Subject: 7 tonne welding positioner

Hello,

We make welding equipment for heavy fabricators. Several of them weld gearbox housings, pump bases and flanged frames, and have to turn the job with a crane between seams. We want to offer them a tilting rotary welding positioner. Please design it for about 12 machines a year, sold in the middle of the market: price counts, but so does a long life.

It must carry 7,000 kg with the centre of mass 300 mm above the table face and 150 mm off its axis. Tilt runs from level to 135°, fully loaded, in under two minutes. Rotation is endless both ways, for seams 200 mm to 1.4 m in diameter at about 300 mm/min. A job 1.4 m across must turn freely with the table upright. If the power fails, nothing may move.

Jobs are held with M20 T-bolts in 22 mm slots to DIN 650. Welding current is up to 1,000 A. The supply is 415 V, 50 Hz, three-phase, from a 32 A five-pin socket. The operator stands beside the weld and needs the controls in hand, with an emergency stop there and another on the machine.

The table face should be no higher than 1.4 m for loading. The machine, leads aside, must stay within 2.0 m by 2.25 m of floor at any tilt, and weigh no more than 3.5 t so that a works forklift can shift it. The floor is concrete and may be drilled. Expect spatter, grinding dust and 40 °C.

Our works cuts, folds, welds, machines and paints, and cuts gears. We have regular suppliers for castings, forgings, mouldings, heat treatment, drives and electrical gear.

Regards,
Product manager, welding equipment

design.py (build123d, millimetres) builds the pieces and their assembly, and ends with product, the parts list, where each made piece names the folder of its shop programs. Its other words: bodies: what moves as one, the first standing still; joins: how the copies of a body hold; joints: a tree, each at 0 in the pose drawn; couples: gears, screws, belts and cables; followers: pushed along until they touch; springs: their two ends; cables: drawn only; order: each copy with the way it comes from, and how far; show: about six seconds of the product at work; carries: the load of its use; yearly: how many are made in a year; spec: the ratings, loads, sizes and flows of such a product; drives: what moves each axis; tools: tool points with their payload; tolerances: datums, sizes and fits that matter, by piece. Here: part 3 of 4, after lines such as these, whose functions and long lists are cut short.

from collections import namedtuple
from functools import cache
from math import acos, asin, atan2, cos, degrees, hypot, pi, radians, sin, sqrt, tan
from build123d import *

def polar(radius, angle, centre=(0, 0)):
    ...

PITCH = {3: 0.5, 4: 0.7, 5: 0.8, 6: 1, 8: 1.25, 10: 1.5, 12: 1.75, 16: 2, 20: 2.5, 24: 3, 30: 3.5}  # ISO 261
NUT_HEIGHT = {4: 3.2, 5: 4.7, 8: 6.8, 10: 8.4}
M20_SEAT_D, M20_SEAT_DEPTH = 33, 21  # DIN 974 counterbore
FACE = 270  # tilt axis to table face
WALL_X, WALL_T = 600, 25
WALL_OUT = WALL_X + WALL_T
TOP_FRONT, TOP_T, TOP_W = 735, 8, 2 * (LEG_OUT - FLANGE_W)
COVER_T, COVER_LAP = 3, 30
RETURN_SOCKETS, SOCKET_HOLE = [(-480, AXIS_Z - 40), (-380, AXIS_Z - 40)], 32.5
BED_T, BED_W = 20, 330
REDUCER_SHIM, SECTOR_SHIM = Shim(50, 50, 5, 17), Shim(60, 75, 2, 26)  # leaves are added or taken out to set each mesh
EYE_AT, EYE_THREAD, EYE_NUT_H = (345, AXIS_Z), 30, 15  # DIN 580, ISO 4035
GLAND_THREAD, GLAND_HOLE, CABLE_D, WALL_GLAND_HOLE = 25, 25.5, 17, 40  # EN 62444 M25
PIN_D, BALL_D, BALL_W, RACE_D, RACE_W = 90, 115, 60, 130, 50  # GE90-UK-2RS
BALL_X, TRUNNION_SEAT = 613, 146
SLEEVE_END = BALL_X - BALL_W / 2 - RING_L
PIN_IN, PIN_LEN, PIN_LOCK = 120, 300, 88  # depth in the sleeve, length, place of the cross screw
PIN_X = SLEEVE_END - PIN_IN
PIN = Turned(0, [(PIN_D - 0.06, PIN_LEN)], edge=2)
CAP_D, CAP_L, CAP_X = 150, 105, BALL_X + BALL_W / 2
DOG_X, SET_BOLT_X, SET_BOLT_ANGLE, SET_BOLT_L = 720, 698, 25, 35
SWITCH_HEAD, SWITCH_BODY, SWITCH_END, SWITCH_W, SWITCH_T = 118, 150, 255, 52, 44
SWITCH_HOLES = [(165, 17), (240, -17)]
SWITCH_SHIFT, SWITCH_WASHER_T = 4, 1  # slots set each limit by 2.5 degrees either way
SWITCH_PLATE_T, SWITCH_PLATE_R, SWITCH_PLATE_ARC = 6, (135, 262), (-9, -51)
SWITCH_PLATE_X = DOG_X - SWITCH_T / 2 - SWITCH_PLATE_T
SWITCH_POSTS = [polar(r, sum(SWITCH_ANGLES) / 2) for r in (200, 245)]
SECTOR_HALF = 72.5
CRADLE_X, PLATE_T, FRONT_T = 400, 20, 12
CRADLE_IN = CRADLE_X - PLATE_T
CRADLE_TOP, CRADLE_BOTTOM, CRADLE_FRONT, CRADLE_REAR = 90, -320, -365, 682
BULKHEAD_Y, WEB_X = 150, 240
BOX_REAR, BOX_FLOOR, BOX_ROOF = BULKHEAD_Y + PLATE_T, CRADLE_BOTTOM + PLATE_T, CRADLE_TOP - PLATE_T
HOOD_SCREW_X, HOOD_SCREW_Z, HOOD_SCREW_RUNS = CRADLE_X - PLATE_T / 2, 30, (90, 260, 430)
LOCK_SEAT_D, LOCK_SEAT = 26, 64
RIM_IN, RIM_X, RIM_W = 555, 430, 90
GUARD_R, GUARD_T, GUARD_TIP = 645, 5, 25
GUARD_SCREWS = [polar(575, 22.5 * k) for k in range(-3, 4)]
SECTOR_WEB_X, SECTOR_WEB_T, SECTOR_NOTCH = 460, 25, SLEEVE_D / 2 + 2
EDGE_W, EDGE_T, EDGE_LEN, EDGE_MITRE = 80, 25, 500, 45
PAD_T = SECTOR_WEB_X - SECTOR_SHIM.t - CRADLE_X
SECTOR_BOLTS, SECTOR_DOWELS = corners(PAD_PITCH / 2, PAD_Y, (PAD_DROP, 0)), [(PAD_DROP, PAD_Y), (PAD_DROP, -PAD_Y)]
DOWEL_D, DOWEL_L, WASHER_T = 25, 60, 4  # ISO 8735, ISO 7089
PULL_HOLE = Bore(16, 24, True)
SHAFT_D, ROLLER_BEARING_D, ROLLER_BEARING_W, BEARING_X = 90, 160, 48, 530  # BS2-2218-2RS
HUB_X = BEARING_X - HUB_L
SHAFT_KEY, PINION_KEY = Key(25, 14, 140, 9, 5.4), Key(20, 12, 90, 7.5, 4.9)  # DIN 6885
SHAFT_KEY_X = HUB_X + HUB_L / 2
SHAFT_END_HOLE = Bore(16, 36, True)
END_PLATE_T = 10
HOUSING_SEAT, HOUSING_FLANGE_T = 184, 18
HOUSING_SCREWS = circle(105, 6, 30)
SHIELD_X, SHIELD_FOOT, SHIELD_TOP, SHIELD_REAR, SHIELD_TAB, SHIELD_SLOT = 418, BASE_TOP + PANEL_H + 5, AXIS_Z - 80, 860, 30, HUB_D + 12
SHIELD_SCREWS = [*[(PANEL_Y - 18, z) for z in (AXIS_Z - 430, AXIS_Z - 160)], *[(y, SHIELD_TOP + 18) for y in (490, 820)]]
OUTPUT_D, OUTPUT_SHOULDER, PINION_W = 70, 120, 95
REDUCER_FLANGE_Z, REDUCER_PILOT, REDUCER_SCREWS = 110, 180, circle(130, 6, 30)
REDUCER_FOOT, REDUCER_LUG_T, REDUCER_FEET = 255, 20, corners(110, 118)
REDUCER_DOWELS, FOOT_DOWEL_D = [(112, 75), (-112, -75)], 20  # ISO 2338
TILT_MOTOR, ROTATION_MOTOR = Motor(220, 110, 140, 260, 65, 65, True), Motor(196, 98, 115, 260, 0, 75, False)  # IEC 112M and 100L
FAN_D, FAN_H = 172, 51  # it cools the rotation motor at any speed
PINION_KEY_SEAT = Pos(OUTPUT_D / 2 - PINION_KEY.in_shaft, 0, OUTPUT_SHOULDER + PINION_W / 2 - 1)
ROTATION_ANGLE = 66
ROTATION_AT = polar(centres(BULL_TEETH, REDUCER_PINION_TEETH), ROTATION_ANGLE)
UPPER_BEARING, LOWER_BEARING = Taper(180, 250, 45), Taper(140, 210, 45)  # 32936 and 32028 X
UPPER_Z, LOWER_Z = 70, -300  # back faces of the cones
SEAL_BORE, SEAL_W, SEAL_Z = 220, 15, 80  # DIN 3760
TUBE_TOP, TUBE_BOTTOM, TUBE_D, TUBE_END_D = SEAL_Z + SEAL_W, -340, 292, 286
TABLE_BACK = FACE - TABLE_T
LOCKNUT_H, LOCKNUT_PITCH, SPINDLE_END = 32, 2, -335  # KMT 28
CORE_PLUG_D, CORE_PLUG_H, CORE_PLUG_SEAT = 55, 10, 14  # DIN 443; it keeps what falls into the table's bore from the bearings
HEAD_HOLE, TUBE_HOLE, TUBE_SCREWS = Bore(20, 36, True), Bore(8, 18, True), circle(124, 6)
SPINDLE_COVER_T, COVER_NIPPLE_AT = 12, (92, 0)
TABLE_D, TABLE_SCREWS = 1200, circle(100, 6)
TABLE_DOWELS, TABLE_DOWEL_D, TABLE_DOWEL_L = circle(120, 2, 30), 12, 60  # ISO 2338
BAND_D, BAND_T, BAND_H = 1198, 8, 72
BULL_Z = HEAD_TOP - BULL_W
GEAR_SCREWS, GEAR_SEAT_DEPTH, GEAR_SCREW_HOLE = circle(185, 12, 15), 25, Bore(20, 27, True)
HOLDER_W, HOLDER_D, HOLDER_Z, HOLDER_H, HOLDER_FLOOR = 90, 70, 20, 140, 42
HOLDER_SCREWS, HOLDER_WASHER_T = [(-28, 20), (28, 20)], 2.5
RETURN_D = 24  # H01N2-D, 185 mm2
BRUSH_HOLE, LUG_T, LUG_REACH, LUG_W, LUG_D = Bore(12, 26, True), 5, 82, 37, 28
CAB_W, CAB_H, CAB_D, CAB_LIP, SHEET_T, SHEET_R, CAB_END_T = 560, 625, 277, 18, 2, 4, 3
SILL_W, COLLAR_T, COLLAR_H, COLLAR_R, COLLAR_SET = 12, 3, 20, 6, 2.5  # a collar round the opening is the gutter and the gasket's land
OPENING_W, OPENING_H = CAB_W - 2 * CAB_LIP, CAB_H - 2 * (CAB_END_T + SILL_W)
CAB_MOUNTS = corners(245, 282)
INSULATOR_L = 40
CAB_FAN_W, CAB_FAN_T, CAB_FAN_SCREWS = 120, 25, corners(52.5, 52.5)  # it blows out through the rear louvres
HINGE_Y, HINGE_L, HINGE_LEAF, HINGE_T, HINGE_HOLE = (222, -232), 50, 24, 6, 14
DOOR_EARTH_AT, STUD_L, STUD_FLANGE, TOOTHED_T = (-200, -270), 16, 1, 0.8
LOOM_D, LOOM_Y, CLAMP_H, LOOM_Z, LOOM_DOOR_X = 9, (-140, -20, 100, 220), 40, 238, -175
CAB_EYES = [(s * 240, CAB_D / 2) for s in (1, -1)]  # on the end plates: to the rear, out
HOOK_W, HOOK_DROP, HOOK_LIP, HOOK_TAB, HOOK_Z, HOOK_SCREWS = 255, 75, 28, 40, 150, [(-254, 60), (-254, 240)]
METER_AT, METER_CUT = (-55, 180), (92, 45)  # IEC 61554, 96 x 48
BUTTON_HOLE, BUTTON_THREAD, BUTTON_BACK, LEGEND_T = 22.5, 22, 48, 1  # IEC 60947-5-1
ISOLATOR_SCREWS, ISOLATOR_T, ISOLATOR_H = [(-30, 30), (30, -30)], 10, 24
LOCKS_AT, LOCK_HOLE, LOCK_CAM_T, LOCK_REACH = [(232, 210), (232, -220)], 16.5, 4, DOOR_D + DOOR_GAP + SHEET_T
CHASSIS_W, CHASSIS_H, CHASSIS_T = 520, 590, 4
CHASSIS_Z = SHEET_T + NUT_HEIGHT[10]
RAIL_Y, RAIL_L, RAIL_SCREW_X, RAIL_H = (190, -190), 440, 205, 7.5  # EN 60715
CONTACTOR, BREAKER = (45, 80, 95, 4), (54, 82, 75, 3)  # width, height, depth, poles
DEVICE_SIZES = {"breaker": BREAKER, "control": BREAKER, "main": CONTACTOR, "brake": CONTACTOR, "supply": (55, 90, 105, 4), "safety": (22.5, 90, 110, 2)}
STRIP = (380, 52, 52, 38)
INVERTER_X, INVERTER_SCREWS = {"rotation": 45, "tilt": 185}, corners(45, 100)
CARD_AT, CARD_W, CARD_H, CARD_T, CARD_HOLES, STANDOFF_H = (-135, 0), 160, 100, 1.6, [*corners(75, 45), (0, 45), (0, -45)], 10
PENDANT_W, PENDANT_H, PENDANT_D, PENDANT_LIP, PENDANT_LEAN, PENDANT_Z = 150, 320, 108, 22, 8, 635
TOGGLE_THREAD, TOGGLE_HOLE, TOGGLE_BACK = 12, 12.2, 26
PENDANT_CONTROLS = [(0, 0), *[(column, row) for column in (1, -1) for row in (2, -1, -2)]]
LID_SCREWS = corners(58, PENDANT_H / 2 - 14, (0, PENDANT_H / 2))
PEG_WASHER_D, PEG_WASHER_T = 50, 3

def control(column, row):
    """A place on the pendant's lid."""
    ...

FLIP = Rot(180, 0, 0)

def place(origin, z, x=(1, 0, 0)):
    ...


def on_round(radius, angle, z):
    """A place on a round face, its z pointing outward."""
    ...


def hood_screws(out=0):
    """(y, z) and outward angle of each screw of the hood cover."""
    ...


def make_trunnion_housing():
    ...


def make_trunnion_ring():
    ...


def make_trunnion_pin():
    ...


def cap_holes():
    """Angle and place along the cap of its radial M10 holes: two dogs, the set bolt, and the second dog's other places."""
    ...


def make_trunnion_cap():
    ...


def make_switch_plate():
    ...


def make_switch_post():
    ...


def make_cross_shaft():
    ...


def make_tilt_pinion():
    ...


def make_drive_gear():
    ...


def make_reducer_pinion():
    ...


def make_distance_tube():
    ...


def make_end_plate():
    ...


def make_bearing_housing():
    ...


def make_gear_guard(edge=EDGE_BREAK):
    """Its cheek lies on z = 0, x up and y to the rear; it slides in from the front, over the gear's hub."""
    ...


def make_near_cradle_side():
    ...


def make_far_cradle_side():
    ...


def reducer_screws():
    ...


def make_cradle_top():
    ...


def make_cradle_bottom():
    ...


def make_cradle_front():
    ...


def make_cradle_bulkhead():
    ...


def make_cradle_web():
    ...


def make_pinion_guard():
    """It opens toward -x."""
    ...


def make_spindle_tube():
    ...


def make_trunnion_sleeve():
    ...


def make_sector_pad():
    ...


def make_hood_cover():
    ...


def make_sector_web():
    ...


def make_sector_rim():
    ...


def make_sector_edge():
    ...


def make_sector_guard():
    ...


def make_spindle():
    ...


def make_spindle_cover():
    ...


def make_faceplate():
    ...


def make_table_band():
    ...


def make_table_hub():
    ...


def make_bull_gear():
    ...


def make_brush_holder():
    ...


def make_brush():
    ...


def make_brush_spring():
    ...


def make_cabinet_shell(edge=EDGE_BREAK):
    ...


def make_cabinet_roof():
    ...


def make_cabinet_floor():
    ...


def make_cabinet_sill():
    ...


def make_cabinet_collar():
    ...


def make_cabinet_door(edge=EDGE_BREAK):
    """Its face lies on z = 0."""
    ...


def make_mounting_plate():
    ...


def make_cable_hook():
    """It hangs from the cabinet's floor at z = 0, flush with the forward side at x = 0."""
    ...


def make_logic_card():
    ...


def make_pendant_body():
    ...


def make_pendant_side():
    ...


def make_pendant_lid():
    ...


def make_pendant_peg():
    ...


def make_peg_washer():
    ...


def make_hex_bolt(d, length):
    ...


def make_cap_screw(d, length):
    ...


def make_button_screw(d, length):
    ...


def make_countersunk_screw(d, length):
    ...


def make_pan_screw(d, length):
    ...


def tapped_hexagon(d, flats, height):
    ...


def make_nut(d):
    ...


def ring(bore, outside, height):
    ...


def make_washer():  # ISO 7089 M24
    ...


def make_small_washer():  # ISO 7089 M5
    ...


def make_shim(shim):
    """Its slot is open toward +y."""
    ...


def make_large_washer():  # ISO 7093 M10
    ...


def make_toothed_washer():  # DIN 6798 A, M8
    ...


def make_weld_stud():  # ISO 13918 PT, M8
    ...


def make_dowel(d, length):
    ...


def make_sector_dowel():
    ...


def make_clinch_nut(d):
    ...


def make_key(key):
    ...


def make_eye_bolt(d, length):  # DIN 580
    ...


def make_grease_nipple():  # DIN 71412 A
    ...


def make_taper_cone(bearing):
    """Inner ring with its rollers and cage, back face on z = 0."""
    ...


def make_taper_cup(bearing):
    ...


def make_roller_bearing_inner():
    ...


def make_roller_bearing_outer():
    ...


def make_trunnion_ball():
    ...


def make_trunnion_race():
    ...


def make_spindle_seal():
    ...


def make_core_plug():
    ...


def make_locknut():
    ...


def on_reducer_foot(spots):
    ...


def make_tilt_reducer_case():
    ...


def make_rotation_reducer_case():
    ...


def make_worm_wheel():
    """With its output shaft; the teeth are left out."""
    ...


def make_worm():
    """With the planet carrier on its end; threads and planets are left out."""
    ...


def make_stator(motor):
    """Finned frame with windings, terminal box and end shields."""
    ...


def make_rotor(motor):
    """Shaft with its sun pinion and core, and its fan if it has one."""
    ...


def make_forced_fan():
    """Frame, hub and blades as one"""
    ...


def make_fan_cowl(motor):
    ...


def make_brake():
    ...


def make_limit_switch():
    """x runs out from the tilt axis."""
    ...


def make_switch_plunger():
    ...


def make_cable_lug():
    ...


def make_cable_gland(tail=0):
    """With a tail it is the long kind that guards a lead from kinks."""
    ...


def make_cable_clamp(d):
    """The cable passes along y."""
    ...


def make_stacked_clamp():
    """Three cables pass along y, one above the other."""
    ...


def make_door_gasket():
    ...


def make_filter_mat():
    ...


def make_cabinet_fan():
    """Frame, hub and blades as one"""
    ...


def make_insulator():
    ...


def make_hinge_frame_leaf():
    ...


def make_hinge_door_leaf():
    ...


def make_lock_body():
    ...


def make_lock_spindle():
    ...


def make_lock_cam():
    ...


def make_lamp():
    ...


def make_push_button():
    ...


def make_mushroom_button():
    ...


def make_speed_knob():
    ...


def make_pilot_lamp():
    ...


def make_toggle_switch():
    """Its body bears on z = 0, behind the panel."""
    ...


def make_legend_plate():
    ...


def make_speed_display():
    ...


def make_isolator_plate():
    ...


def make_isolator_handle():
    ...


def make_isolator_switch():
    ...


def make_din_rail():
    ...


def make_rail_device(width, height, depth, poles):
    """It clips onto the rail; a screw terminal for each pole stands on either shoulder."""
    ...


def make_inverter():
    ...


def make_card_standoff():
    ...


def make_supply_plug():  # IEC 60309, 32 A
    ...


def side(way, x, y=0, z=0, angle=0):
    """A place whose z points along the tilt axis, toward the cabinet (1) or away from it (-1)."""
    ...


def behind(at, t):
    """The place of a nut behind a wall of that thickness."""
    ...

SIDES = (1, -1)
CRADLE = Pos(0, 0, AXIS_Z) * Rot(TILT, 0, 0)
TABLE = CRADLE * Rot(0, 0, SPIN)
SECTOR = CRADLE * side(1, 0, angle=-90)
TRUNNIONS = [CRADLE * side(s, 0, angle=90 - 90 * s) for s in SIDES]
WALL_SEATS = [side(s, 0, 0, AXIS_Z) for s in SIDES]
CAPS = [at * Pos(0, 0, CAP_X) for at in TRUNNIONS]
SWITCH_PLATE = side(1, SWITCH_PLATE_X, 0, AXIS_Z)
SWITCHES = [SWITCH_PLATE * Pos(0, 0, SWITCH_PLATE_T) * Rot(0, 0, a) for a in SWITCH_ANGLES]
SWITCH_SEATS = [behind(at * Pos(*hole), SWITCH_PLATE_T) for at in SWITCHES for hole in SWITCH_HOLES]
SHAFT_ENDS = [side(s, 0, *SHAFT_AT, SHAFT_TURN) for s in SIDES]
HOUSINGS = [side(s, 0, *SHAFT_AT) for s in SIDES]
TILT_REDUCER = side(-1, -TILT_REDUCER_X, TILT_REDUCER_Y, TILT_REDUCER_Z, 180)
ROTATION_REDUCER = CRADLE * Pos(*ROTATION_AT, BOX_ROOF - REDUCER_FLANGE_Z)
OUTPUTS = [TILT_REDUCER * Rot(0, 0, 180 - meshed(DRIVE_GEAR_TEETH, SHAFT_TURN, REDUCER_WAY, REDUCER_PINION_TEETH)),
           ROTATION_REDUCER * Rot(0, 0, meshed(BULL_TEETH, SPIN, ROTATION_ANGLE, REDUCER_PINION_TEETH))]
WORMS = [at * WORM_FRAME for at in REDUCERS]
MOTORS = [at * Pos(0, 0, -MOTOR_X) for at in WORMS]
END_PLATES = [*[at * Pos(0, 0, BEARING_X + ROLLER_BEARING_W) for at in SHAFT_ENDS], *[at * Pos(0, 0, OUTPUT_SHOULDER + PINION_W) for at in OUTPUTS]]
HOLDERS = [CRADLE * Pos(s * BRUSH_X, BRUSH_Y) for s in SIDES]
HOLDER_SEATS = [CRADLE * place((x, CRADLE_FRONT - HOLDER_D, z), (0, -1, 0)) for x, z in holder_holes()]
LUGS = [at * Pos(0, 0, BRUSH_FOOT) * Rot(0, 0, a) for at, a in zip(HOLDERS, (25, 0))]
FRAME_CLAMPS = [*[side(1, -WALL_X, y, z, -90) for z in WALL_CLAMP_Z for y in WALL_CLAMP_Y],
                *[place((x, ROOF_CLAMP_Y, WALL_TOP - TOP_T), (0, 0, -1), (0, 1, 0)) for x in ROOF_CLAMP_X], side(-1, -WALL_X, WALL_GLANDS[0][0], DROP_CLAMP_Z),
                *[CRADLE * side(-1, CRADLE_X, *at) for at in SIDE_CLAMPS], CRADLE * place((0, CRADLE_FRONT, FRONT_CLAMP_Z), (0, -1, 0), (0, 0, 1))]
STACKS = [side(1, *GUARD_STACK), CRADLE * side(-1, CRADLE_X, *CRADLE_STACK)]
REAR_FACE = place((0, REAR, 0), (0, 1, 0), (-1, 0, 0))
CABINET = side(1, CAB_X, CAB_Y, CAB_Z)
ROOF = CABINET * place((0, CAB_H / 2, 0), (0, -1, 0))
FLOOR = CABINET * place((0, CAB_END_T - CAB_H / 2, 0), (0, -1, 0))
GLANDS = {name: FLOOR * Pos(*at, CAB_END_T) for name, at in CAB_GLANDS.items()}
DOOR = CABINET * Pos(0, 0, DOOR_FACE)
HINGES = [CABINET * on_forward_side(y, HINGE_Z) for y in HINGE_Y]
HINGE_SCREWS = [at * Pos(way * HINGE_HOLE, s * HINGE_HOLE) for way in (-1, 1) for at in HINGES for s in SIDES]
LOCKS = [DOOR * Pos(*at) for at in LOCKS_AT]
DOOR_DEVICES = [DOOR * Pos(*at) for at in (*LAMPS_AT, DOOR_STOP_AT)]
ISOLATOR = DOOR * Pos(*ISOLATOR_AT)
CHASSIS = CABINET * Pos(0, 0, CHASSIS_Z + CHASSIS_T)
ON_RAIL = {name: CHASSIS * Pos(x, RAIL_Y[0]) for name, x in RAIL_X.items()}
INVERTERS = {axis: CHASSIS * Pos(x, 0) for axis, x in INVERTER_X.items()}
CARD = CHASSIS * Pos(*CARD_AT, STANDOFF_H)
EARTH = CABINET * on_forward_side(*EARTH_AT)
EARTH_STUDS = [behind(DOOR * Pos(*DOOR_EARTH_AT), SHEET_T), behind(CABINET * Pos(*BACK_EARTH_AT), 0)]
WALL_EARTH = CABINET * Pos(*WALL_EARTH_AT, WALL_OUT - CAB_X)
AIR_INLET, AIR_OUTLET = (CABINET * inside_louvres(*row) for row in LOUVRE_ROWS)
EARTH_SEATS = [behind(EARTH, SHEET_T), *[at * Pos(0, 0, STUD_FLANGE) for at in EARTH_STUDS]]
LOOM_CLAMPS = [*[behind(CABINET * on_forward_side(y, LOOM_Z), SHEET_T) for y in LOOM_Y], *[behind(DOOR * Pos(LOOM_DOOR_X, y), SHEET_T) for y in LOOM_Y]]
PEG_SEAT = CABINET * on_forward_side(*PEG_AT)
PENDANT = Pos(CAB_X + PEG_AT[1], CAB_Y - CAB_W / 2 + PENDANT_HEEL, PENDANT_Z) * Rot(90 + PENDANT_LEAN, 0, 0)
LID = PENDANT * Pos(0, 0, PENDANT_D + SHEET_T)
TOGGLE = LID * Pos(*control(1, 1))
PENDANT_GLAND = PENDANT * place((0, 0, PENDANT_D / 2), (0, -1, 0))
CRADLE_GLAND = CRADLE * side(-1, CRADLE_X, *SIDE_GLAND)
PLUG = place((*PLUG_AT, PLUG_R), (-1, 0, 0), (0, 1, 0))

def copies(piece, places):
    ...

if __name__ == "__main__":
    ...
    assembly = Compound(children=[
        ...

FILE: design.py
        *copies(tapped_hexagon(32, 41, 8), [behind(REAR_FACE * Pos(-x, z), TOP_T) for x, z in RETURN_SOCKETS]),  # Return socket nut
        *copies(make_trunnion_housing(), WALL_SEATS),  # Trunnion housing
        *copies(make_trunnion_race(), [at * Pos(0, 0, BALL_X) for at in WALL_SEATS]),  # Trunnion bearing outer ring
        *copies(make_trunnion_ball(), [at * Pos(0, 0, BALL_X) for at in TRUNNIONS]),  # Trunnion bearing inner ring
        *copies(make_trunnion_ring(), [at * Pos(0, 0, SLEEVE_END) for at in TRUNNIONS]),  # Trunnion ring
        *copies(make_trunnion_pin(), [at * Pos(0, 0, PIN_X) for at in TRUNNIONS]),  # Trunnion pin
        *copies(make_cap_screw(16, 45), [at * on_round(LOCK_SEAT, 90, PIN_X + PIN_LOCK) for at in TRUNNIONS]),  # Pin screw, thread lock
        *copies(make_trunnion_cap(), CAPS),  # Trunnion cap
        *copies(make_countersunk_screw(12, 40), [at * Pos(0, 0, CAP_L) for at in CAPS]),  # Trunnion cap screw
        *copies(make_hex_bolt(10, SET_BOLT_L), [at * on_round(PIN.outside[0][0] / 2 + SET_BOLT_L, *cap_holes()[2]) for at in CAPS]),  # Cap set bolt, thread lock
        *copies(make_nut(10), [CAPS[0] * on_round(CAP_D / 2, *hole) for hole in cap_holes()[:2]]),  # Dog nut
        *copies(make_button_screw(10, 25), [CAPS[0] * on_round(CAP_D / 2 + NUT_HEIGHT[10], *hole) for hole in cap_holes()[:2]]),  # Trip dog
        SWITCH_PLATE * make_switch_plate(),  # Switch plate-1
        *copies(make_switch_post(), [SWITCH_PLATE * Pos(*at, WALL_OUT - SWITCH_PLATE_X) for at in SWITCH_POSTS]),  # Switch post
        *copies(make_cap_screw(8, 90), [SWITCH_PLATE * Pos(*at, SWITCH_PLATE_T) for at in SWITCH_POSTS]),  # Switch post screw
        *copies(make_limit_switch(), SWITCHES),  # Limit switch
        *copies(make_switch_plunger(), SWITCHES),  # Limit switch plunger
        *copies(make_cap_screw(5, 60), [at * Pos(*hole, SWITCH_T) for at in SWITCHES for hole in SWITCH_HOLES]),  # Limit switch screw
        *copies(make_small_washer(), SWITCH_SEATS),  # Limit switch washer
        *copies(make_nut(5), [at * Pos(0, 0, SWITCH_WASHER_T) for at in SWITCH_SEATS]),  # Limit switch nut, thread lock
        SHAFT_ENDS[0] * make_cross_shaft(),  # Cross shaft-1
        *copies(make_key(SHAFT_KEY), [at * Pos(SHAFT_D / 2 - SHAFT_KEY.in_shaft, 0, SHAFT_KEY_X) for at in SHAFT_ENDS]),  # Shaft key
        SHAFT_ENDS[0] * make_distance_tube(),  # Distance tube-1
        SHAFT_ENDS[0] * Pos(0, 0, HUB_X) * make_tilt_pinion(),  # Tilt pinion-1
        SHAFT_ENDS[1] * Pos(0, 0, HUB_X) * make_drive_gear(),  # Drive gear-1
        *copies(make_roller_bearing_inner(), [at * Pos(0, 0, BEARING_X) for at in SHAFT_ENDS]),  # Shaft bearing inner ring
        *copies(make_roller_bearing_outer(), [at * Pos(0, 0, BEARING_X) for at in SHAFT_ENDS]),  # Shaft bearing outer ring
        *copies(make_end_plate(), END_PLATES),  # End plate
        *copies(make_hex_bolt(16, 40), [at * Pos(0, 0, END_PLATE_T) for at in END_PLATES]),  # End bolt, thread lock
        *copies(make_bearing_housing(), HOUSINGS),  # Bearing housing
        *copies(make_cap_screw(12, 40), [at * Pos(*hole, WALL_OUT + HOUSING_FLANGE_T) for at in HOUSINGS for hole in HOUSING_SCREWS]),  # Housing screw
        side(-1, SHIELD_X, angle=90) * make_gear_guard(),  # Gear guard-1
        *copies(make_cap_screw(8, 25), [side(1, COVER_T - WALL_X, *at) for at in SHIELD_SCREWS]),  # Gear guard screw
        TILT_REDUCER * make_tilt_reducer_case(),  # Tilt reducer case-1
        OUTPUTS[0] * make_worm_wheel(),  # Tilt worm wheel-1
        WORMS[0] * make_worm(),  # Tilt worm-1
        MOTORS[0] * make_stator(TILT_MOTOR),  # Tilt motor stator-1
        MOTORS[0] * make_rotor(TILT_MOTOR),  # Tilt motor rotor-1
        MOTORS[0] * Pos(0, 0, TILT_MOTOR.body) * make_brake(),  # Tilt brake-1
        MOTORS[0] * Pos(0, 0, TILT_MOTOR.body) * make_fan_cowl(TILT_MOTOR),  # Tilt fan cowl-1
        *copies(make_shim(REDUCER_SHIM), [behind(TILT_REDUCER * at, REDUCER_LUG_T) for at in on_reducer_foot(REDUCER_FEET)]),  # Reducer shim
        *copies(make_hex_bolt(16, 45), [TILT_REDUCER * at for at in on_reducer_foot(REDUCER_FEET)]),  # Tilt reducer bolt
        *copies(make_dowel(FOOT_DOWEL_D, REDUCER_LUG_T + REDUCER_SHIM.t + BED_T), [TILT_REDUCER * at * FLIP for at in on_reducer_foot(REDUCER_DOWELS)]),  # Tilt reducer dowel
        *copies(make_key(PINION_KEY), [at * PINION_KEY_SEAT for at in OUTPUTS]),  # Pinion key
        *copies(make_reducer_pinion(), [at * Pos(0, 0, OUTPUT_SHOULDER) for at in OUTPUTS]),  # Reducer pinion
        CRADLE * side(1, CRADLE_IN) * make_near_cradle_side(),  # Near cradle side-1
        CRADLE * side(1, -CRADLE_X) * make_far_cradle_side(),  # Far cradle side-1
        CRADLE * Pos(0, 0, BOX_ROOF) * make_cradle_top(),  # Cradle top-1
        CRADLE * Pos(0, 0, CRADLE_BOTTOM) * make_cradle_bottom(),  # Cradle bottom-1
        CRADLE * make_cradle_front(),  # Cradle front-1
        CRADLE * place((0, BOX_REAR, BOX_FLOOR), (0, -1, 0)) * make_cradle_bulkhead(),  # Cradle bulkhead-1
        *copies(make_cradle_web(), [CRADLE * side(1, x) for x in (WEB_X, -WEB_X - PLATE_T)]),  # Cradle web
        CRADLE * Pos(*ROTATION_AT, CRADLE_TOP) * Rot(0, 0, ROTATION_ANGLE) * make_pinion_guard(),  # Pinion guard-1
        CRADLE * make_spindle_tube(),  # Spindle tube-1
        *copies(make_trunnion_sleeve(), TRUNNIONS),  # Trunnion sleeve
        *copies(make_sector_pad(), [SECTOR * Pos(*at, CRADLE_X) for at in SECTOR_DOWELS]),  # Sector pad
        CRADLE * make_hood_cover(),  # Hood cover-1
        *copies(make_button_screw(6, 16), [CRADLE * place((s * HOOD_SCREW_X, *at), (0, *polar(1, a))) for at, a in hood_screws(COVER_T) for s in SIDES]),  # Hood screw
        SECTOR * Pos(0, 0, SECTOR_WEB_X) * make_sector_web(),  # Sector web-1
        SECTOR * Pos(0, 0, RIM_X) * make_sector_rim(),  # Sector rim-1
        *copies(make_sector_edge(), [SECTOR * Rot(0, 0, s * SECTOR_HALF) * Pos(SECTOR_NOTCH, s * EDGE_T / 2, SECTOR_WEB_X + SECTOR_WEB_T) * Rot(90 - 90 * s, 0, 0) for s in SIDES]),  # Sector edge
        SECTOR * Pos(0, 0, RIM_X + RIM_W) * make_sector_guard(),  # Sector guard-1
        *copies(make_countersunk_screw(6, 16), [SECTOR * Pos(*at, RIM_X + RIM_W + GUARD_T) for at in GUARD_SCREWS]),  # Guard screw
        *copies(make_shim(SECTOR_SHIM), [SECTOR * Pos(*at, CRADLE_X + PAD_T) for at in SECTOR_BOLTS]),  # Sector shim
        *copies(make_sector_dowel(), [SECTOR * Pos(*at, SECTOR_WEB_X + SECTOR_WEB_T - DOWEL_L) for at in SECTOR_DOWELS]),  # Sector dowel
        *copies(make_washer(), [SECTOR * Pos(*at, SECTOR_WEB_X + SECTOR_WEB_T) for at in SECTOR_BOLTS]),  # Sector washer
        *copies(make_hex_bolt(24, 70), [SECTOR * Pos(*at, SECTOR_WEB_X + SECTOR_WEB_T + WASHER_T) for at in SECTOR_BOLTS]),  # Sector bolt
        ROTATION_REDUCER * make_rotation_reducer_case(),  # Rotation reducer case-1

        OUTPUTS[1] * make_worm_wheel(),  # Rotation worm wheel-1
        WORMS[1] * make_worm(),  # Rotation worm-1
        MOTORS[1] * make_stator(ROTATION_MOTOR),  # Rotation motor stator-1
        MOTORS[1] * make_rotor(ROTATION_MOTOR),  # Rotation motor rotor-1
        MOTORS[1] * Pos(0, 0, ROTATION_MOTOR.body) * make_fan_cowl(ROTATION_MOTOR),  # Rotation fan cowl-1
        MOTORS[1] * Pos(0, 0, ROTATION_MOTOR.body + ROTATION_MOTOR.cowl - 2 - FAN_H) * make_forced_fan(),  # Rotation fan-1
        *copies(make_hex_bolt(16, 40), [CRADLE * Pos(*at, CRADLE_TOP) for at in reducer_screws()]),  # Rotation reducer bolt
        TABLE * Pos(0, 0, UPPER_Z) * make_taper_cone(UPPER_BEARING),  # Upper bearing cone-1
        CRADLE * Pos(0, 0, UPPER_Z) * make_taper_cup(UPPER_BEARING),  # Upper bearing cup-1
        TABLE * Pos(0, 0, LOWER_Z) * FLIP * make_taper_cone(LOWER_BEARING),  # Lower bearing cone-1
        CRADLE * Pos(0, 0, LOWER_Z) * FLIP * make_taper_cup(LOWER_BEARING),  # Lower bearing cup-1
        CRADLE * Pos(0, 0, SEAL_Z) * make_spindle_seal(),  # Spindle seal-1
        TABLE * make_spindle(),  # Spindle-1
        TABLE * Pos(0, 0, SPINDLE_END + CORE_PLUG_SEAT) * make_core_plug(),  # Spindle plug-1
        TABLE * Pos(0, 0, LOWER_Z - LOCKNUT_H) * make_locknut(),  # Spindle locknut-1
        CRADLE * Pos(0, 0, TUBE_BOTTOM) * make_spindle_cover(),  # Spindle cover-1
        *copies(make_cap_screw(8, 25), [behind(CRADLE * Pos(*at, TUBE_BOTTOM), SPINDLE_COVER_T) for at in TUBE_SCREWS]),  # Spindle cover screw
        behind(CRADLE * Pos(*COVER_NIPPLE_AT, TUBE_BOTTOM), SPINDLE_COVER_T) * make_grease_nipple(),  # Grease nipple-1
        TABLE * Pos(0, 0, FACE) * make_faceplate(),  # Faceplate-1
        TABLE * Pos(0, 0, TABLE_BACK - BAND_H / 2) * make_table_band(),  # Table band-1
        TABLE * make_table_hub(),  # Table hub-1
        *copies(make_dowel(TABLE_DOWEL_D, TABLE_DOWEL_L), [TABLE * Pos(*at, TABLE_BACK - TABLE_DOWEL_L / 2) for at in TABLE_DOWELS]),  # Table dowel
        TABLE * Pos(0, 0, BULL_Z) * FLIP * make_bull_gear(),  # Bull gear-1
        *copies(make_cap_screw(20, 110), [TABLE * Pos(*at, BULL_Z + GEAR_SEAT_DEPTH) * FLIP for at in GEAR_SCREWS]),  # Bull gear screw, thread lock
        *copies(make_cap_screw(20, 120), [TABLE * Pos(*at, FACE - M20_SEAT_DEPTH) for at in TABLE_SCREWS]),  # Table screw, thread lock
        *copies(make_brush_holder(), [at * Pos(0, 0, HOLDER_Z) for at in HOLDERS]),  # Brush holder
        *copies(make_large_washer(), HOLDER_SEATS),  # Brush holder washer
        *copies(make_cap_screw(10, 90), [at * Pos(0, 0, HOLDER_WASHER_T) for at in HOLDER_SEATS]),  # Brush holder screw
        *copies(make_brush_spring(), [at * Pos(0, 0, HOLDER_Z + HOLDER_FLOOR) for at in HOLDERS]),  # Brush spring
        *copies(make_brush(), HOLDERS),  # Return brush
        *copies(make_cable_lug(), LUGS),  # Return lug
        *copies(make_hex_bolt(12, 25), [behind(at, LUG_T) for at in LUGS]),  # Lug bolt, thread lock
        *copies(make_insulator(), [CABINET * Pos(*at, -INSULATOR_L) for at in CAB_MOUNTS]),  # Cabinet insulator
        CABINET * make_cabinet_shell(),  # Cabinet shell-1
        ROOF * make_cabinet_roof(),  # Cabinet roof-1
        FLOOR * make_cabinet_floor(),  # Cabinet floor-1
        *copies(make_cabinet_sill(), [CABINET * Pos(0, s * (OPENING_H + SILL_W) / 2, CAB_D - SHEET_T) for s in SIDES]),  # Cabinet sill
        CABINET * Pos(0, 0, CAB_D) * make_cabinet_collar(),  # Cabinet collar-1
        AIR_INLET * make_filter_mat(),  # Filter mat-1
        AIR_OUTLET * make_cabinet_fan(),  # Cabinet fan-1
        *copies(make_pan_screw(4, 35), [behind(AIR_OUTLET * Pos(*at), SHEET_T) for at in CAB_FAN_SCREWS]),  # Cabinet fan screw
        *copies(make_nut(4), [AIR_OUTLET * Pos(*at, CAB_FAN_T) for at in CAB_FAN_SCREWS]),  # Cabinet fan nut
        *copies(make_nut(10), [CABINET * Pos(*at, z) for z in (SHEET_T, CHASSIS_Z + CHASSIS_T) for at in CAB_MOUNTS]),  # Cabinet nut
        *copies(make_eye_bolt(10, 17), [ROOF * Pos(*at) * FLIP for at in CAB_EYES]),  # Cabinet eye
        *copies(make_nut(10), [ROOF * Pos(*at, CAB_END_T) for at in CAB_EYES]),  # Cabinet eye nut
        *copies(make_hex_bolt(8, 16), [EARTH, WALL_EARTH * Pos(0, 0, TOOTHED_T)]),  # Earth bolt
        *copies(make_weld_stud(), EARTH_STUDS),  # Earth stud
        *copies(make_toothed_washer(), [*EARTH_SEATS, WALL_EARTH]),  # Earth toothed washer
        *copies(make_nut(8), [at * Pos(0, 0, TOOTHED_T) for at in EARTH_SEATS]),  # Earth nut
        *copies(make_cable_clamp(LOOM_D), LOOM_CLAMPS),  # Cable clamp
        *copies(make_cable_clamp(RETURN_D), FRAME_CLAMPS),  # Frame cable clamp
        *copies(make_stacked_clamp(), STACKS),  # Stacked cable clamp
        CABINET * place((-CAB_W / 2, -CAB_H / 2, HOOK_Z), (0, 1, 0)) * make_cable_hook(),  # Cable hook-1
        *copies(make_cap_screw(5, 12), [FLOOR * Pos(*at, CAB_END_T + SHEET_T) for at in HOOK_SCREWS]),  # Hook screw
        *copies(make_nut(5), [FLOOR * Pos(*at) * FLIP for at in HOOK_SCREWS]),  # Hook nut
        *copies(make_cable_gland(), [*GLANDS.values(), CRADLE_GLAND]),  # Cable gland
        *copies(tapped_hexagon(GLAND_THREAD, 32, 6), [*[behind(at, CAB_END_T) for at in GLANDS.values()], behind(PENDANT_GLAND, SHEET_T)]),  # Gland nut
        CABINET * Pos(0, 0, CHASSIS_Z) * make_mounting_plate(),  # Mounting plate-1
        *copies(make_din_rail(), [CHASSIS * Pos(0, y) for y in RAIL_Y]),  # DIN rail
        *copies(make_pan_screw(4, 6), [CHASSIS * Pos(s * RAIL_SCREW_X, y, 1) for y in RAIL_Y for s in SIDES]),  # Rail screw
        ON_RAIL["breaker"] * make_rail_device(*BREAKER),  # Circuit breaker-1
        ON_RAIL["control"] * make_rail_device(*BREAKER),  # Control breaker-1
        *copies(make_rail_device(*CONTACTOR), [ON_RAIL[name] for name in ("main", "brake")]),  # Contactor
        ON_RAIL["supply"] * make_rail_device(*DEVICE_SIZES["supply"]),  # Control supply-1
        ON_RAIL["safety"] * make_rail_device(*DEVICE_SIZES["safety"]),  # Safety relay-1
        CHASSIS * Pos(0, RAIL_Y[1]) * make_rail_device(*STRIP),  # Terminal strip-1
        INVERTERS["rotation"] * make_inverter(),  # Inverter-1
        INVERTERS["tilt"] * make_inverter(),  # Tilt inverter-1
        *copies(make_pan_screw(4, 8), [at * Pos(*hole, 3) for at in INVERTERS.values() for hole in INVERTER_SCREWS]),  # Inverter screw
        *copies(make_card_standoff(), [CARD * Pos(*at, -STANDOFF_H) for at in CARD_HOLES]),  # Card standoff
        CARD * make_logic_card(),  # Logic card-1
        *copies(make_pan_screw(3, 6), [CARD * Pos(*at, CARD_T) for at in CARD_HOLES]),  # Card screw
        DOOR * make_cabinet_door(),  # Cabinet door-1
        behind(DOOR, SHEET_T) * make_door_gasket(),  # Door gasket-1
        *copies(make_hinge_frame_leaf(), HINGES),  # Hinge frame leaf
        *copies(make_hinge_door_leaf(), HINGES),  # Hinge door leaf
        *copies(make_countersunk_screw(5, 12), [at * Pos(0, 0, HINGE_T) for at in HINGE_SCREWS]),  # Hinge screw
        *copies(make_clinch_nut(5), [behind(at, SHEET_T) for at in HINGE_SCREWS]),  # Hinge nut
        *copies(make_lock_body(), LOCKS),  # Lock body
        *copies(make_lock_spindle(), LOCKS),  # Lock spindle
        *copies(tapped_hexagon(16, 20, 4), [behind(at, SHEET_T) for at in LOCKS]),  # Lock nut
        *copies(make_lock_cam(), [at * Pos(0, 0, -LOCK_REACH) for at in LOCKS]),  # Lock cam
        *copies(make_pan_screw(4, 8), [behind(at, LOCK_REACH + LOCK_CAM_T) for at in LOCKS]),  # Lock screw
        DOOR * Pos(*METER_AT) * make_speed_display(),  # Speed display-1
        *copies(make_legend_plate(), DOOR_DEVICES),  # Legend plate
        DOOR_DEVICES[0] * Pos(0, 0, LEGEND_T) * make_lamp(),  # Red phase lamp-1
        DOOR_DEVICES[1] * Pos(0, 0, LEGEND_T) * make_lamp(),  # Yellow phase lamp-1
        DOOR_DEVICES[2] * Pos(0, 0, LEGEND_T) * make_lamp(),  # Blue phase lamp-1
        *copies(make_mushroom_button(), [DOOR_DEVICES[3] * Pos(0, 0, LEGEND_T), LID * Pos(*control(1, -2))]),  # Emergency stop button
        ISOLATOR * Pos(0, 0, -SHEET_T) * make_isolator_switch(),  # Isolator switch-1
        ISOLATOR * make_isolator_plate(),  # Isolator plate-1
        ISOLATOR * make_isolator_handle(),  # Isolator handle-1
        *copies(make_pan_screw(4, 20), [ISOLATOR * Pos(*at, ISOLATOR_T) for at in ISOLATOR_SCREWS]),  # Isolator screw
        PEG_SEAT * make_pendant_peg(),  # Pendant peg-1
        *copies(make_peg_washer(), [PEG_SEAT, behind(PEG_SEAT, SHEET_T)]),  # Peg washer
        behind(PEG_SEAT, SHEET_T + PEG_WASHER_T) * make_button_screw(6, 20),  # Peg screw-1
        PENDANT * make_pendant_body(),  # Pendant body-1
        *copies(make_pendant_side(), [PENDANT * side(1, x) for x in (PENDANT_W / 2 - SHEET_T, -PENDANT_W / 2)]),  # Pendant side
        *copies(make_clinch_nut(4), [behind(LID * Pos(*at), 2 * SHEET_T) for at in LID_SCREWS]),  # Lid nut
        PENDANT * Pos(0, 0, PENDANT_D) * make_pendant_lid(),  # Pendant lid-1
        *copies(make_pan_screw(4, 8), [LID * Pos(*at) for at in LID_SCREWS]),  # Lid screw, thread lock
        PENDANT_GLAND * make_cable_gland(100),  # Pendant gland-1
        LID * Pos(*control(-1, 2)) * make_push_button(),  # Tilt up button-1
        LID * Pos(*control(1, 2)) * make_push_button(),  # Tilt down button-1
        LID * Pos(*control(0, 0)) * make_speed_knob(),  # Speed potentiometer-1
        LID * Pos(*control(-1, -1)) * make_push_button(),  # Start button-1
        LID * Pos(*control(1, -1)) * make_push_button(),  # Stop button-1
        LID * Pos(*control(-1, -2)) * make_lamp(),  # Reset button-1
        *copies(ring(BUTTON_THREAD, 30, 6), [behind(at, SHEET_T) for at in (*DOOR_DEVICES, *[LID * Pos(*control(*spot)) for spot in PENDANT_CONTROLS])]),  # Button nut
        LID * Pos(*control(-1, 1)) * make_pilot_lamp(),  # Limit lamp-1
        behind(LID * Pos(*control(-1, 1)), SHEET_T) * tapped_hexagon(8, 11, 3),  # Limit lamp nut-1
        TOGGLE * Pos(0, 0, -SHEET_T) * make_toggle_switch(),  # Direction switch-1
        TOGGLE * tapped_hexagon(TOGGLE_THREAD, 15, 3),  # Direction switch nut-1
        PLUG * make_supply_plug(),  # Supply plug-1
    ])


# ---- Pieces
GREEN, GREY, STEEL, BLUE = "#35b873 paint", "#d9d8e0 paint", "steel", "#2f5d9c paint"
S235, S355, C45, CRMO, DC01 = "mild steel S235", "structural steel S355", "steel C45", "alloy steel 42CrMo4", "steel DC01"
MADE = {
    (S355, GREEN): ["Near leg", "Far leg", "Cross member", "Near wall", "Far wall", "Drive bed", "Bed stand", "Trunnion housing", "Stop block", "Bearing housing",
                    "Near cradle side", "Far cradle side", "Cradle top", "Cradle bottom", "Cradle bulkhead", "Cradle web", "Spindle tube",
                    "Trunnion sleeve", "Sector pad", "Sector web", "Sector edge", "Table hub", "Stop gusset"],
    (S235, GREEN): ["Nose top", "Nose end", "Foot", "Wall flange", "Top plate", "Front panel", "Cabinet post", "Rear cover", "Trunnion cap",
                    "Switch plate", "Switch post", "Distance tube", "Cradle front", "Hood cover", "Sector guard", "Spindle cover", "Table band", "Pinion guard",
                    "Gear guard"],
    (CRMO, GREEN): ["Sector rim"],
    (S355, STEEL): ["Faceplate"],  # its rim is green like the band
    (C45, STEEL): ["Trunnion pin", "Trunnion ring", "Bull gear", "End plate"],
    (CRMO, STEEL): ["Spindle", "Cross shaft", "Tilt pinion", "Drive gear", "Reducer pinion"],
    (S235, GREY): ["Cabinet collar"],
    ("copper", "copper"): ["Return brush"],
    ("phenolic laminate", "#3a2a22 plastic"): ["Brush holder"],
    ("spring steel", STEEL): ["Brush spring"],
    ("aluminium 5052-H32", "white paint"): ["Data plate"],
    (DC01, GREY): ["Cabinet shell", "Cabinet roof", "Cabinet floor", "Cabinet sill", "Cabinet door", "Cable hook",
                   "Pendant body", "Pendant side", "Pendant lid", "Peg washer"],
    ("galvanised steel DX51D", "zinc steel"): ["Mounting plate"],
    ("stainless steel 303", "stainless steel"): ["Pendant peg"],
    ("FR4", "green plastic"): ["Logic card"],
}
PAINTED_IN_PLACE = {"Trunnion cap screw": "ISO10642 M12x40", "Cap set bolt, thread lock": "ISO4017 M10x35", "Dog nut": "ISO4032 M10", "Trip dog": "ISO7380 M10x25",
                    "Housing screw": "ISO4762 M12x40", "Guard screw": "ISO10642 M6x16", "Sector washer": "ISO7089 M24", "Sector bolt": "ISO4017 M24x70",
                    "Hood screw": "ISO7380 M6x16", "Rear cover screw": "ISO7380 M6x12"}
STANDARD = {"Pin screw, thread lock": "ISO4762 M16x45", "Switch post screw": "ISO4762 M8x90", "Limit switch screw": "ISO4762 M5x60",
            "Limit switch washer": "ISO7089 M5", "Limit switch nut, thread lock": "ISO4032 M5", "Gear guard screw": "ISO4762 M8x25", "Table dowel": "ISO2338 12x60",
            "End bolt, thread lock": "ISO4017 M16x40", "Tilt reducer bolt": "ISO4017 M16x45", "Rotation reducer bolt": "ISO4017 M16x40",
            "Spindle cover screw": "ISO4762 M8x25", "Bull gear screw, thread lock": "ISO4762 M20x110", "Table screw, thread lock": "ISO4762 M20x120",
            "Brush holder screw": "ISO4762 M10x90", "Lug bolt, thread lock": "ISO4017 M12x25", "Cabinet nut": "ISO4032 M10", "Cabinet eye nut": "ISO4032 M10",
            "Earth bolt": "ISO4017 M8x16", "Earth nut": "ISO4032 M8", "Hook screw": "ISO4762 M5x12", "Hook nut": "ISO4032 M5",
            "Rail screw": "ISO7045 M4x6", "Inverter screw": "ISO7045 M4x8", "Card screw": "ISO7045 M3x6", "Hinge screw": "ISO10642 M5x12",
            "Hinge nut": "CLINCH M5", "Lock screw": "ISO7045 M4x8", "Isolator screw": "ISO7045 M4x20", "Peg screw": "ISO7380 M6x20",
            "Tilt reducer dowel": "ISO2338 20x45", "Lid nut": "CLINCH M4", "Lid screw, thread lock": "ISO7045 M4x8",
            "Cabinet fan screw": "ISO7045 M4x35", "Cabinet fan nut": "ISO4032 M4"}


def thread(male, d, start, end, pitch=None, at=(0, 0)):
    return {"male": male, "d": d, "pitch": pitch or PITCH[d], "from": [*at, start], "to": [*at, end]}


def bought(name, material, finish, grams, *threads):
    return {"bought": name, "material": material, "finish": finish, "grams": grams, **({"threads": list(threads)} if threads else {})}


def geared_motor(axis, name, motor, stator_kg, rotor_kg, *case_threads):
    end = OUTPUT_SHOULDER + PINION_W - 2
    return {f"{axis} reducer case": bought(name, "cast iron", BLUE, 70000, *case_threads),
            f"{axis} worm wheel": bought(name, "phosphor bronze", "phosphor bronze", 28000, thread(False, 16, end, end - SHAFT_END_HOLE.depth)),
            f"{axis} worm": bought(name, STEEL, STEEL, 8000),
            f"{axis} motor stator": bought(name, "cast iron", BLUE, 1000 * stator_kg),
            f"{axis} motor rotor": bought(name, STEEL, STEEL, 1000 * rotor_kg),
            f"{axis} fan cowl": bought(name, STEEL, BLUE, 900)}


def panel_piece(name, colour, grams=60):
    return bought(name, "PC", f"{colour} plastic", grams, thread(True, BUTTON_THREAD, 0, -14, 1.5))


TILT_UNIT = "geared brake motor 415 V 3.7 kW 1440 rpm 112M, brake 40 N m, self-locking planetary-worm reducer 320:1"
ROTATION_UNIT = "geared motor 415 V 2.2 kW 1440 rpm 100L with thermistor and forced fan 24 V 24 W, self-locking planetary-worm reducer 400:1"
LIMIT = "roller plunger limit switch 24 V 10 A IP67, 2 NC staggered and 1 NO"
HINGE, LOCK = "cabinet hinge 50 x 48", "quarter-turn cabinet lock M16"
TRUNNION_BEARING = "sealed spherical plain bearing GE90-UK-2RS 90x130x60, PTFE-lined"
ISOLATOR_UNIT = "door isolator switch 3-pole 415 V 32 A"
GLAND_MALE = thread(True, GLAND_THREAD, 0, -10, 1.5)
BOUGHT = {
    **geared_motor("Tilt", TILT_UNIT, TILT_MOTOR, 26, 11),
    **geared_motor("Rotation", ROTATION_UNIT, ROTATION_MOTOR, 18, 8,
                   *[thread(False, 16, REDUCER_FLANGE_Z, REDUCER_FLANGE_Z - 20, at=at) for at in REDUCER_SCREWS]),
    "Tilt brake": bought(TILT_UNIT, STEEL, "blackened steel", 5000),
    "Rotation fan": bought(ROTATION_UNIT, "aluminium A380", "black paint", 800),
    "Trunnion bearing inner ring": bought(TRUNNION_BEARING, STEEL, "chrome", 1300),
    "Trunnion bearing outer ring": bought(TRUNNION_BEARING, STEEL, STEEL, 1400),
    "Reducer shim": bought("pack of slotted shims 50 x 50, 5 thick", "stainless steel 304", "stainless steel", 75),
    "Sector shim": bought("pack of slotted shims 60 x 75, 2 thick", "stainless steel 304", "stainless steel", 50),
    "Shaft bearing inner ring": bought("sealed spherical roller bearing BS2-2218-2RS 90x160x48", STEEL, STEEL, 2200),
    "Shaft bearing outer ring": bought("sealed spherical roller bearing BS2-2218-2RS 90x160x48", STEEL, STEEL, 1500),
    "Upper bearing cone": bought("tapered roller bearing 32936 180x250x45", STEEL, STEEL, 4600),
    "Upper bearing cup": bought("tapered roller bearing 32936 180x250x45", STEEL, STEEL, 2000),
    "Lower bearing cone": bought("tapered roller bearing 32028 X 140x210x45", STEEL, STEEL, 3700),
    "Lower bearing cup": bought("tapered roller bearing 32028 X 140x210x45", STEEL, STEEL, 1600),
    "Spindle seal": bought("shaft seal DIN 3760 220x250x15", "rubber NBR", "black rubber", 250),
    "Spindle locknut": bought("precision locknut KMT 28 M140x2", STEEL, STEEL, 2000, thread(False, LOWER_BEARING.bore, 0, LOCKNUT_H, LOCKNUT_PITCH)),
    "Shaft key": bought("parallel key DIN 6885 A 25x14x140", C45, STEEL, 370),
    "Pinion key": bought("parallel key DIN 6885 A 20x12x90", C45, STEEL, 160),
    "Lifting eye": bought("eye bolt DIN 580 M30", STEEL, GREEN, 1660, thread(True, EYE_THREAD, 0, -45)),
    "Cabinet eye": bought("eye bolt DIN 580 M10", STEEL, GREY, 110, thread(True, 10, 0, -17)),
    "Grease nipple": bought("grease nipple DIN 71412 A M10x1", STEEL, "zinc steel", 7, thread(True, 10, 0, -6, 1)),
    "Wall grommet": bought("cable grommet 40 x 17", "rubber EPDM", "black rubber", 35),
    "Return socket": bought("welding cable panel socket 600 A", "brass C360", "black plastic", 250, thread(True, 32, 0, -24, 1.5)),
    "Return socket nut": bought("locknut M32x1.5", "brass C360", "brass", 35, thread(False, 32, 0, 8, 1.5)),
    "Return lug": bought("insulated crimp lug 185 mm2 M12", "copper", "red plastic", 190),
    "Limit switch": bought(LIMIT, "zinc", "#2c3038 paint", 420),
    "Limit switch plunger": bought(LIMIT, STEEL, STEEL, 40),
    "Cabinet insulator": bought("standoff insulator 40 M10", "bakelite", "#c0281e plastic", 130, thread(True, 10, 0, -15), thread(True, 10, INSULATOR_L, INSULATOR_L + 25)),
    "Cable gland": bought("cable gland M25x1.5 IP68", "PA6", "grey plastic", 22, GLAND_MALE),
    "Pendant gland": bought("cable gland M25x1.5 with bend protection", "PA6", "white plastic", 40, GLAND_MALE),
    "Gland nut": bought("gland locknut M25x1.5", "PA6", "grey plastic", 4, thread(False, GLAND_THREAD, 0, 6, 1.5)),
    "Brush holder washer": bought("large washer ISO 7093 M10", STEEL, "zinc steel", 12),
    "Earth toothed washer": bought("toothed lock washer DIN 6798 A 8.4", STEEL, "zinc steel", 1),
    "Earth stud": bought("weld stud ISO 13918 PT M8x16", STEEL, "copper", 6, thread(True, 8, STUD_L, STUD_FLANGE)),
    "Cable clamp": bought("self-adhesive stand-off cable clamp 9 mm", "PA6", "white plastic", 3),
    "DIN rail": bought("top-hat rail EN 60715 35 x 7.5", STEEL, "zinc steel", 150),
    "Circuit breaker": bought("circuit breaker 3-pole 415 V 25 A", "PA6 V0", "white plastic", 380),
    "Control breaker": bought("circuit breaker 3-pole 415 V 4 A", "PA6 V0", "white plastic", 380),
    "Sector dowel": bought("hardened dowel pin with pull thread ISO 8735 25 m6 x 60", STEEL, GREEN, 180, thread(False, PULL_HOLE.d, DOWEL_L, DOWEL_L - PULL_HOLE.depth)),
    "Lifting eye nut": bought("thin nut ISO 4035 M30", STEEL, GREEN, 110, thread(False, EYE_THREAD, 0, EYE_NUT_H)),
    "Spindle plug": bought("core plug DIN 443 55", STEEL, "zinc steel", 45),
    "Frame cable clamp": bought("weld-on stand-off cable clamp 16 to 25 mm", STEEL, GREEN, 35),
    "Stacked cable clamp": bought("weld-on stacking cable clamp, three of 16 to 25 mm", STEEL, GREEN, 320),
    "Door gasket": bought("self-adhesive EPDM foam gasket 12 x 6", "foam", "black rubber", 25),
    "Filter mat": bought("filter mat G3 92 x 130 x 10 with self-adhesive rim", "foam", "white plastic", 5),
    "Cabinet fan": bought("axial fan 24 V 5 W 120 x 120 x 25, 130 m3/h", "PBT-GF30", "black plastic", 160),
    "Contactor": bought("contactor 3-pole 415 V 25 A, coil 24 V DC with varistor and mirror contact", "PA6 V0", "dark grey plastic", 530),
    "Control supply": bought("power supply 415 V to 24 V DC 5 A 120 W", "aluminium 6063-T6", "aluminium", 650),
    "Safety relay": bought("two-channel safety relay 24 V DC, 3 NO 6 A, monitored reset", "PA6 V0", "#ffd400 plastic", 200),
    "Terminal strip": bought("terminal strip 38-way 690 V 32 A with earth terminals", "PA6 V0", "grey plastic", 480),
    "Inverter": bought("vector inverter 415 V 2.2 kW 5.5 A with fan, braking resistor, thermistor input and safe torque off", "PC-ABS V0", "dark grey plastic", 1900),
    "Tilt inverter": bought("vector inverter 415 V 3.7 kW 9 A with fan, braking resistor, torque limit, brake relay and safe torque off", "PC-ABS V0", "dark grey plastic", 2300),
    "Card standoff": bought("hexagon standoff M3x10 male-female", "brass C360", "brass", 2, thread(True, 3, 0, -5), thread(False, 3, STANDOFF_H, STANDOFF_H - 7)),
    "Hinge frame leaf": bought(HINGE, "zinc", "#555a62 paint", 55),
    "Hinge door leaf": bought(HINGE, "zinc", "#555a62 paint", 50),
    "Lock body": bought(LOCK, "zinc", "chrome", 25, thread(True, 16, 0, -22, 1)),
    "Lock spindle": bought(LOCK, "zinc", "#555a62 paint", 18, thread(False, 4, 0.2 - LOCK_REACH - LOCK_CAM_T, 11.2 - LOCK_REACH - LOCK_CAM_T)),
    "Lock nut": bought("locknut M16x1", STEEL, "zinc steel", 5, thread(False, 16, 0, 4, 1)),
    "Lock cam": bought("lock cam 41", STEEL, "zinc steel", 18),
    "Speed display": bought("digital panel meter 96 x 48, 24 V 3 W, input 0-10 V", "PC", "black plastic", 180),
    "Legend plate": bought("legend plate for 22 mm devices", "ABS", "black plastic", 2),
    "Red phase lamp": panel_piece("LED pilot lamp 22 mm 415 V red", "#ff4a4a", 30),
    "Yellow phase lamp": panel_piece("LED pilot lamp 22 mm 415 V yellow", "#ffd028", 30),
    "Blue phase lamp": panel_piece("LED pilot lamp 22 mm 415 V blue", "#4a3cff", 30),
    "Emergency stop button": panel_piece("emergency stop button 22 mm, 2 NC 24 V 6 A", "#d8141e", 80),
    "Tilt up button": panel_piece("push button 22 mm yellow 24 V 6 A", "#e8cf3a"),
    "Tilt down button": panel_piece("push button 22 mm blue 24 V 6 A", "#1f4fa8"),
    "Start button": panel_piece("push button 22 mm green, NO 24 V 6 A", "#108a62"),
    "Stop button": panel_piece("push button 22 mm red, NC 24 V 6 A", "#9c1420"),
    "Direction switch": bought("toggle switch on-off-on M12, 24 V 6 A", "PA6", "dark grey plastic", 25, thread(True, TOGGLE_THREAD, 10, 0, 0.75)),
    "Direction switch nut": bought("locknut M12x0.75", "brass C360", "chrome", 2, thread(False, TOGGLE_THREAD, 0, 3, 0.75)),
    "Reset button": panel_piece("illuminated push button 22 mm green 24 V 6 A", "#5cf0c0"),
    "Speed potentiometer": panel_piece("potentiometer 22 mm 10 k ten-turn with knob", "black"),
    "Button nut": bought("ring nut M22x1.5", "PA6", "black plastic", 2, thread(False, BUTTON_THREAD, 0, 6, 1.5)),
    "Limit lamp": bought("LED indicator 8 mm 24 V", "PC", "dark grey plastic", 6, thread(True, 8, 0, -10, 0.75)),
    "Limit lamp nut": bought("locknut M8x0.75", "brass C360", "brass", 1, thread(False, 8, 0, 3, 0.75)),
    "Isolator switch": bought(ISOLATOR_UNIT, "PA6 V0", "black plastic", 260, *[thread(False, 4, 0, -12, at=at) for at in ISOLATOR_SCREWS]),
    "Isolator plate": bought("isolator front plate 88 x 88 with handle", "PC", "#ffd400 plastic", 70),
    "Isolator handle": bought("isolator front plate 88 x 88 with handle", "PC", "#e01414 plastic", 25),
    "Supply plug": bought("plug IEC 60309 415 V 32 A 5-pole", "PA6", "#c0281e plastic", 290),
}
PIECES = {**{name: {"folder": name.lower().replace(" ", "_"), "material": material, "finish": finish} for (material, finish), names in MADE.items() for name in names},
          **{name: {"bought": size, "finish": GREEN} for name, size in PAINTED_IN_PLACE.items()},
          **{name: {"bought": size} for name, size in STANDARD.items()},
          **BOUGHT}
PIECES["Trunnion cap"]["threads"] = [{"male": False, "d": 10, "pitch": PITCH[10], "from": [*polar(CAP_D / 2, a), z], "to": [*polar(PIN_D / 2, a), z]} for a, z in cap_holes()]


# ---- Bodies and joins
def one(*names):
    return [f"{name}-1" for name in names]


def some(name, last, first=1):
    return [f"{name}-{k}" for k in range(first, last + 1)]


def joined(how, piece, *others):
    return [[piece, other, how] for other in others]


def paired(how, pieces, others):
    return [[piece, other, how] for piece, other in zip(pieces, others)]


def point(frame, *at):
    return [round(v, 3) for v in (frame * Pos(*at)).position]


def heading(frame, *way):
    return [round(v, 6) for v in ((frame * Pos(*(way or (0, 0, 1)))).position - frame.position).normalized()]


LEGS, WALLS = one("Near leg", "Far leg"), one("Near wall", "Far wall")
CRADLE_SIDES = one("Near cradle side", "Far cradle side")
CRADLE_PLATES = one("Cradle top", "Cradle bottom", "Cradle front", "Cradle bulkhead")
DOOR_LAMPS = one("Red phase lamp", "Yellow phase lamp", "Blue phase lamp")
PENDANT_BUTTONS = one("Tilt up button", "Tilt down button", "Speed potentiometer", "Start button", "Stop button", "Reset button")
RAIL_DEVICES = [*one("Circuit breaker", "Control breaker", "Control supply", "Safety relay"), *some("Contactor", 2)]
BODIES = {
    "base": one("Near wall"),
    "cradle": [*CRADLE_PLATES, *CRADLE_SIDES, *some("Cradle web", 2), *some("Trunnion sleeve", 2), *some("Sector pad", 2), *some("Sector shim", 4),
               "Stacked cable clamp-2", "Grease nipple-1", *some("Frame cable clamp", 13, 10), *some("Trunnion ring", 2), *some("Trunnion bearing inner ring", 2),
               *one("Spindle tube", "Pinion guard", "Hood cover", "Sector web", "Sector rim", "Sector guard", "Rotation reducer case", "Rotation motor stator",
                    "Rotation fan cowl", "Rotation fan", "Upper bearing cup", "Lower bearing cup", "Spindle seal", "Spindle cover"),
               *some("Hood screw", 8), "Cable gland-6", *some("Sector edge", 2), *some("Guard screw", 7), *some("Sector dowel", 2),
               *some("Sector washer", 4), *some("Sector bolt", 4), *some("Rotation reducer bolt", 6), *some("Spindle cover screw", 6),
               *some("Brush holder", 2), *some("Brush holder washer", 4), *some("Brush holder screw", 4),
               *some("Brush spring", 2), *some("Trunnion pin", 2), *some("Pin screw, thread lock", 2),
               *some("Trunnion cap", 2), *some("Trunnion cap screw", 2), *some("Cap set bolt, thread lock", 2), *some("Dog nut", 2), *some("Trip dog", 2)],
    "table": [*one("Faceplate", "Table band", "Table hub", "Bull gear", "Spindle", "Spindle plug", "Spindle locknut", "Upper bearing cone", "Lower bearing cone"),
              *some("Table dowel", 2), *some("Bull gear screw, thread lock", len(GEAR_SCREWS)), *some("Table screw, thread lock", 6)],
    "cross shaft": [*one("Cross shaft", "Distance tube", "Tilt pinion", "Drive gear"), *some("Shaft key", 2), *some("Shaft bearing inner ring", 2),
                    *some("End plate", 2), *some("End bolt, thread lock", 2)],
    "tilt output": [*one("Tilt worm wheel", "Pinion key", "Reducer pinion"), "End plate-3", "End bolt, thread lock-3"],
    "rotation output": ["Rotation worm wheel-1", "Pinion key-2", "Reducer pinion-2", "End plate-4", "End bolt, thread lock-4"],
    **{f"{axis.lower()} worm": one(f"{axis} worm") for axis in ("Tilt", "Rotation")},
    **{f"{axis.lower()} rotor": one(f"{axis} motor rotor") for axis in ("Tilt", "Rotation")},
    **{f"brush {k}": [f"Return brush-{k}", f"Return lug-{k}", f"Lug bolt, thread lock-{k}"] for k in (1, 2)},
    **{f"plunger {k}": [f"Limit switch plunger-{k}"] for k in (1, 2)},
    "door": [*one("Cabinet door", "Door gasket", "Speed display", "Emergency stop button", "Isolator switch", "Isolator plate"), *DOOR_LAMPS,
             *some("Hinge door leaf", 2), *some("Hinge screw", 8, 5), *some("Hinge nut", 8, 5), *some("Lock body", 2), *some("Lock nut", 2),
             *some("Legend plate", 4), *some("Button nut", 4), *some("Isolator screw", 2), *some("Cable clamp", 8, 5),
             "Earth stud-1", "Earth toothed washer-2", "Earth nut-2"],
    **{f"lock {k}": [f"Lock spindle-{k}", f"Lock cam-{k}", f"Lock screw-{k}"] for k in (1, 2)},
    "isolator": one("Isolator handle"),
    "pendant": [*one("Pendant body", "Pendant lid", "Pendant gland"), *PENDANT_BUTTONS, "Emergency stop button-2", "Gland nut-6", *some("Pendant side", 2),
                *some("Lid nut", 4), *some("Lid screw, thread lock", 4), *some("Button nut", 11, 5),
                *one("Limit lamp", "Limit lamp nut", "Direction switch", "Direction switch nut")],
}
JOINS = [  # heavy welds are MAG fillets, those of cabinet and pendant TIG
    # The grommets hold by their grooves, and the earth studs are stud-welded
    *[join for k, (leg, wall) in enumerate(zip(LEGS, WALLS), 1) for join in (
        *joined("weld", leg, *some("Cross member", 3), *some("Foot", 3 * k, 3 * k - 2), f"Nose top-{k}", f"Nose end-{k}", wall, f"Wall flange-{k}"),
        *joined("weld", wall, f"Wall flange-{k}", "Front panel-1"),
        *joined("weld", f"Wall flange-{k}", "Top plate-1"),
        *joined("weld", CRADLE_SIDES[k - 1], *CRADLE_PLATES, f"Trunnion sleeve-{k}"),
        *joined("weld", f"Cradle web-{k}", "Cradle top-1", "Cradle bottom-1", "Cradle bulkhead-1", f"Trunnion sleeve-{k}"),
        *joined("press", f"Trunnion housing-{k}", wall, f"Trunnion bearing outer ring-{k}"), [f"Wall grommet-{k}", WALLS[0], "press"],
        [f"Shaft bearing inner ring-{k}", "Cross shaft-1", "press"], [f"Shaft key-{k}", "Cross shaft-1", "press"],
        [f"Sector dowel-{k}", f"Sector pad-{k}", "press"], [f"Tilt reducer dowel-{k}", "Drive bed-1", "press"])],
    *joined("weld", "Front panel-1", "Cross member-1", "Drive bed-1", *some("Bed stand", 2)),
    *[join for k in (1, 2) for join in joined("weld", f"Bed stand-{k}", *some("Cross member", 2), "Drive bed-1")], ["Cross member-3", "Top plate-1", "weld"],
    *joined("weld", "Near wall-1", "Stop block-1", *some("Stop gusset", 4), *some("Cabinet post", 4)), *joined("weld", "Stop block-1", *some("Stop gusset", 4)),
    ["Data plate-1", "Near wall-1", "glue"],
    *joined("weld", "Cradle top-1", "Spindle tube-1", "Cradle front-1", "Cradle bulkhead-1"),
    *joined("weld", "Cradle bottom-1", "Spindle tube-1", "Cradle front-1", "Cradle bulkhead-1"),
    *joined("weld", CRADLE_SIDES[0], *some("Sector pad", 2)), ["Cradle top-1", "Pinion guard-1", "weld"],
    *joined("weld", CRADLE_SIDES[1], "Stacked cable clamp-2", *some("Frame cable clamp", 12, 10)),
    *joined("weld", "Far wall-1", *some("Frame cable clamp", 6)), ["Gear guard-1", "Stacked cable clamp-1", "weld"],
    *joined("weld", "Top plate-1", *some("Frame cable clamp", 8, 7)), ["Cradle front-1", "Frame cable clamp-13", "weld"],
    ["Near wall-1", "Frame cable clamp-9", "weld"], ["Cabinet shell-1", "Earth stud-2", "weld"],
    *joined("weld", "Sector web-1", "Sector rim-1", *some("Sector edge", 2)),
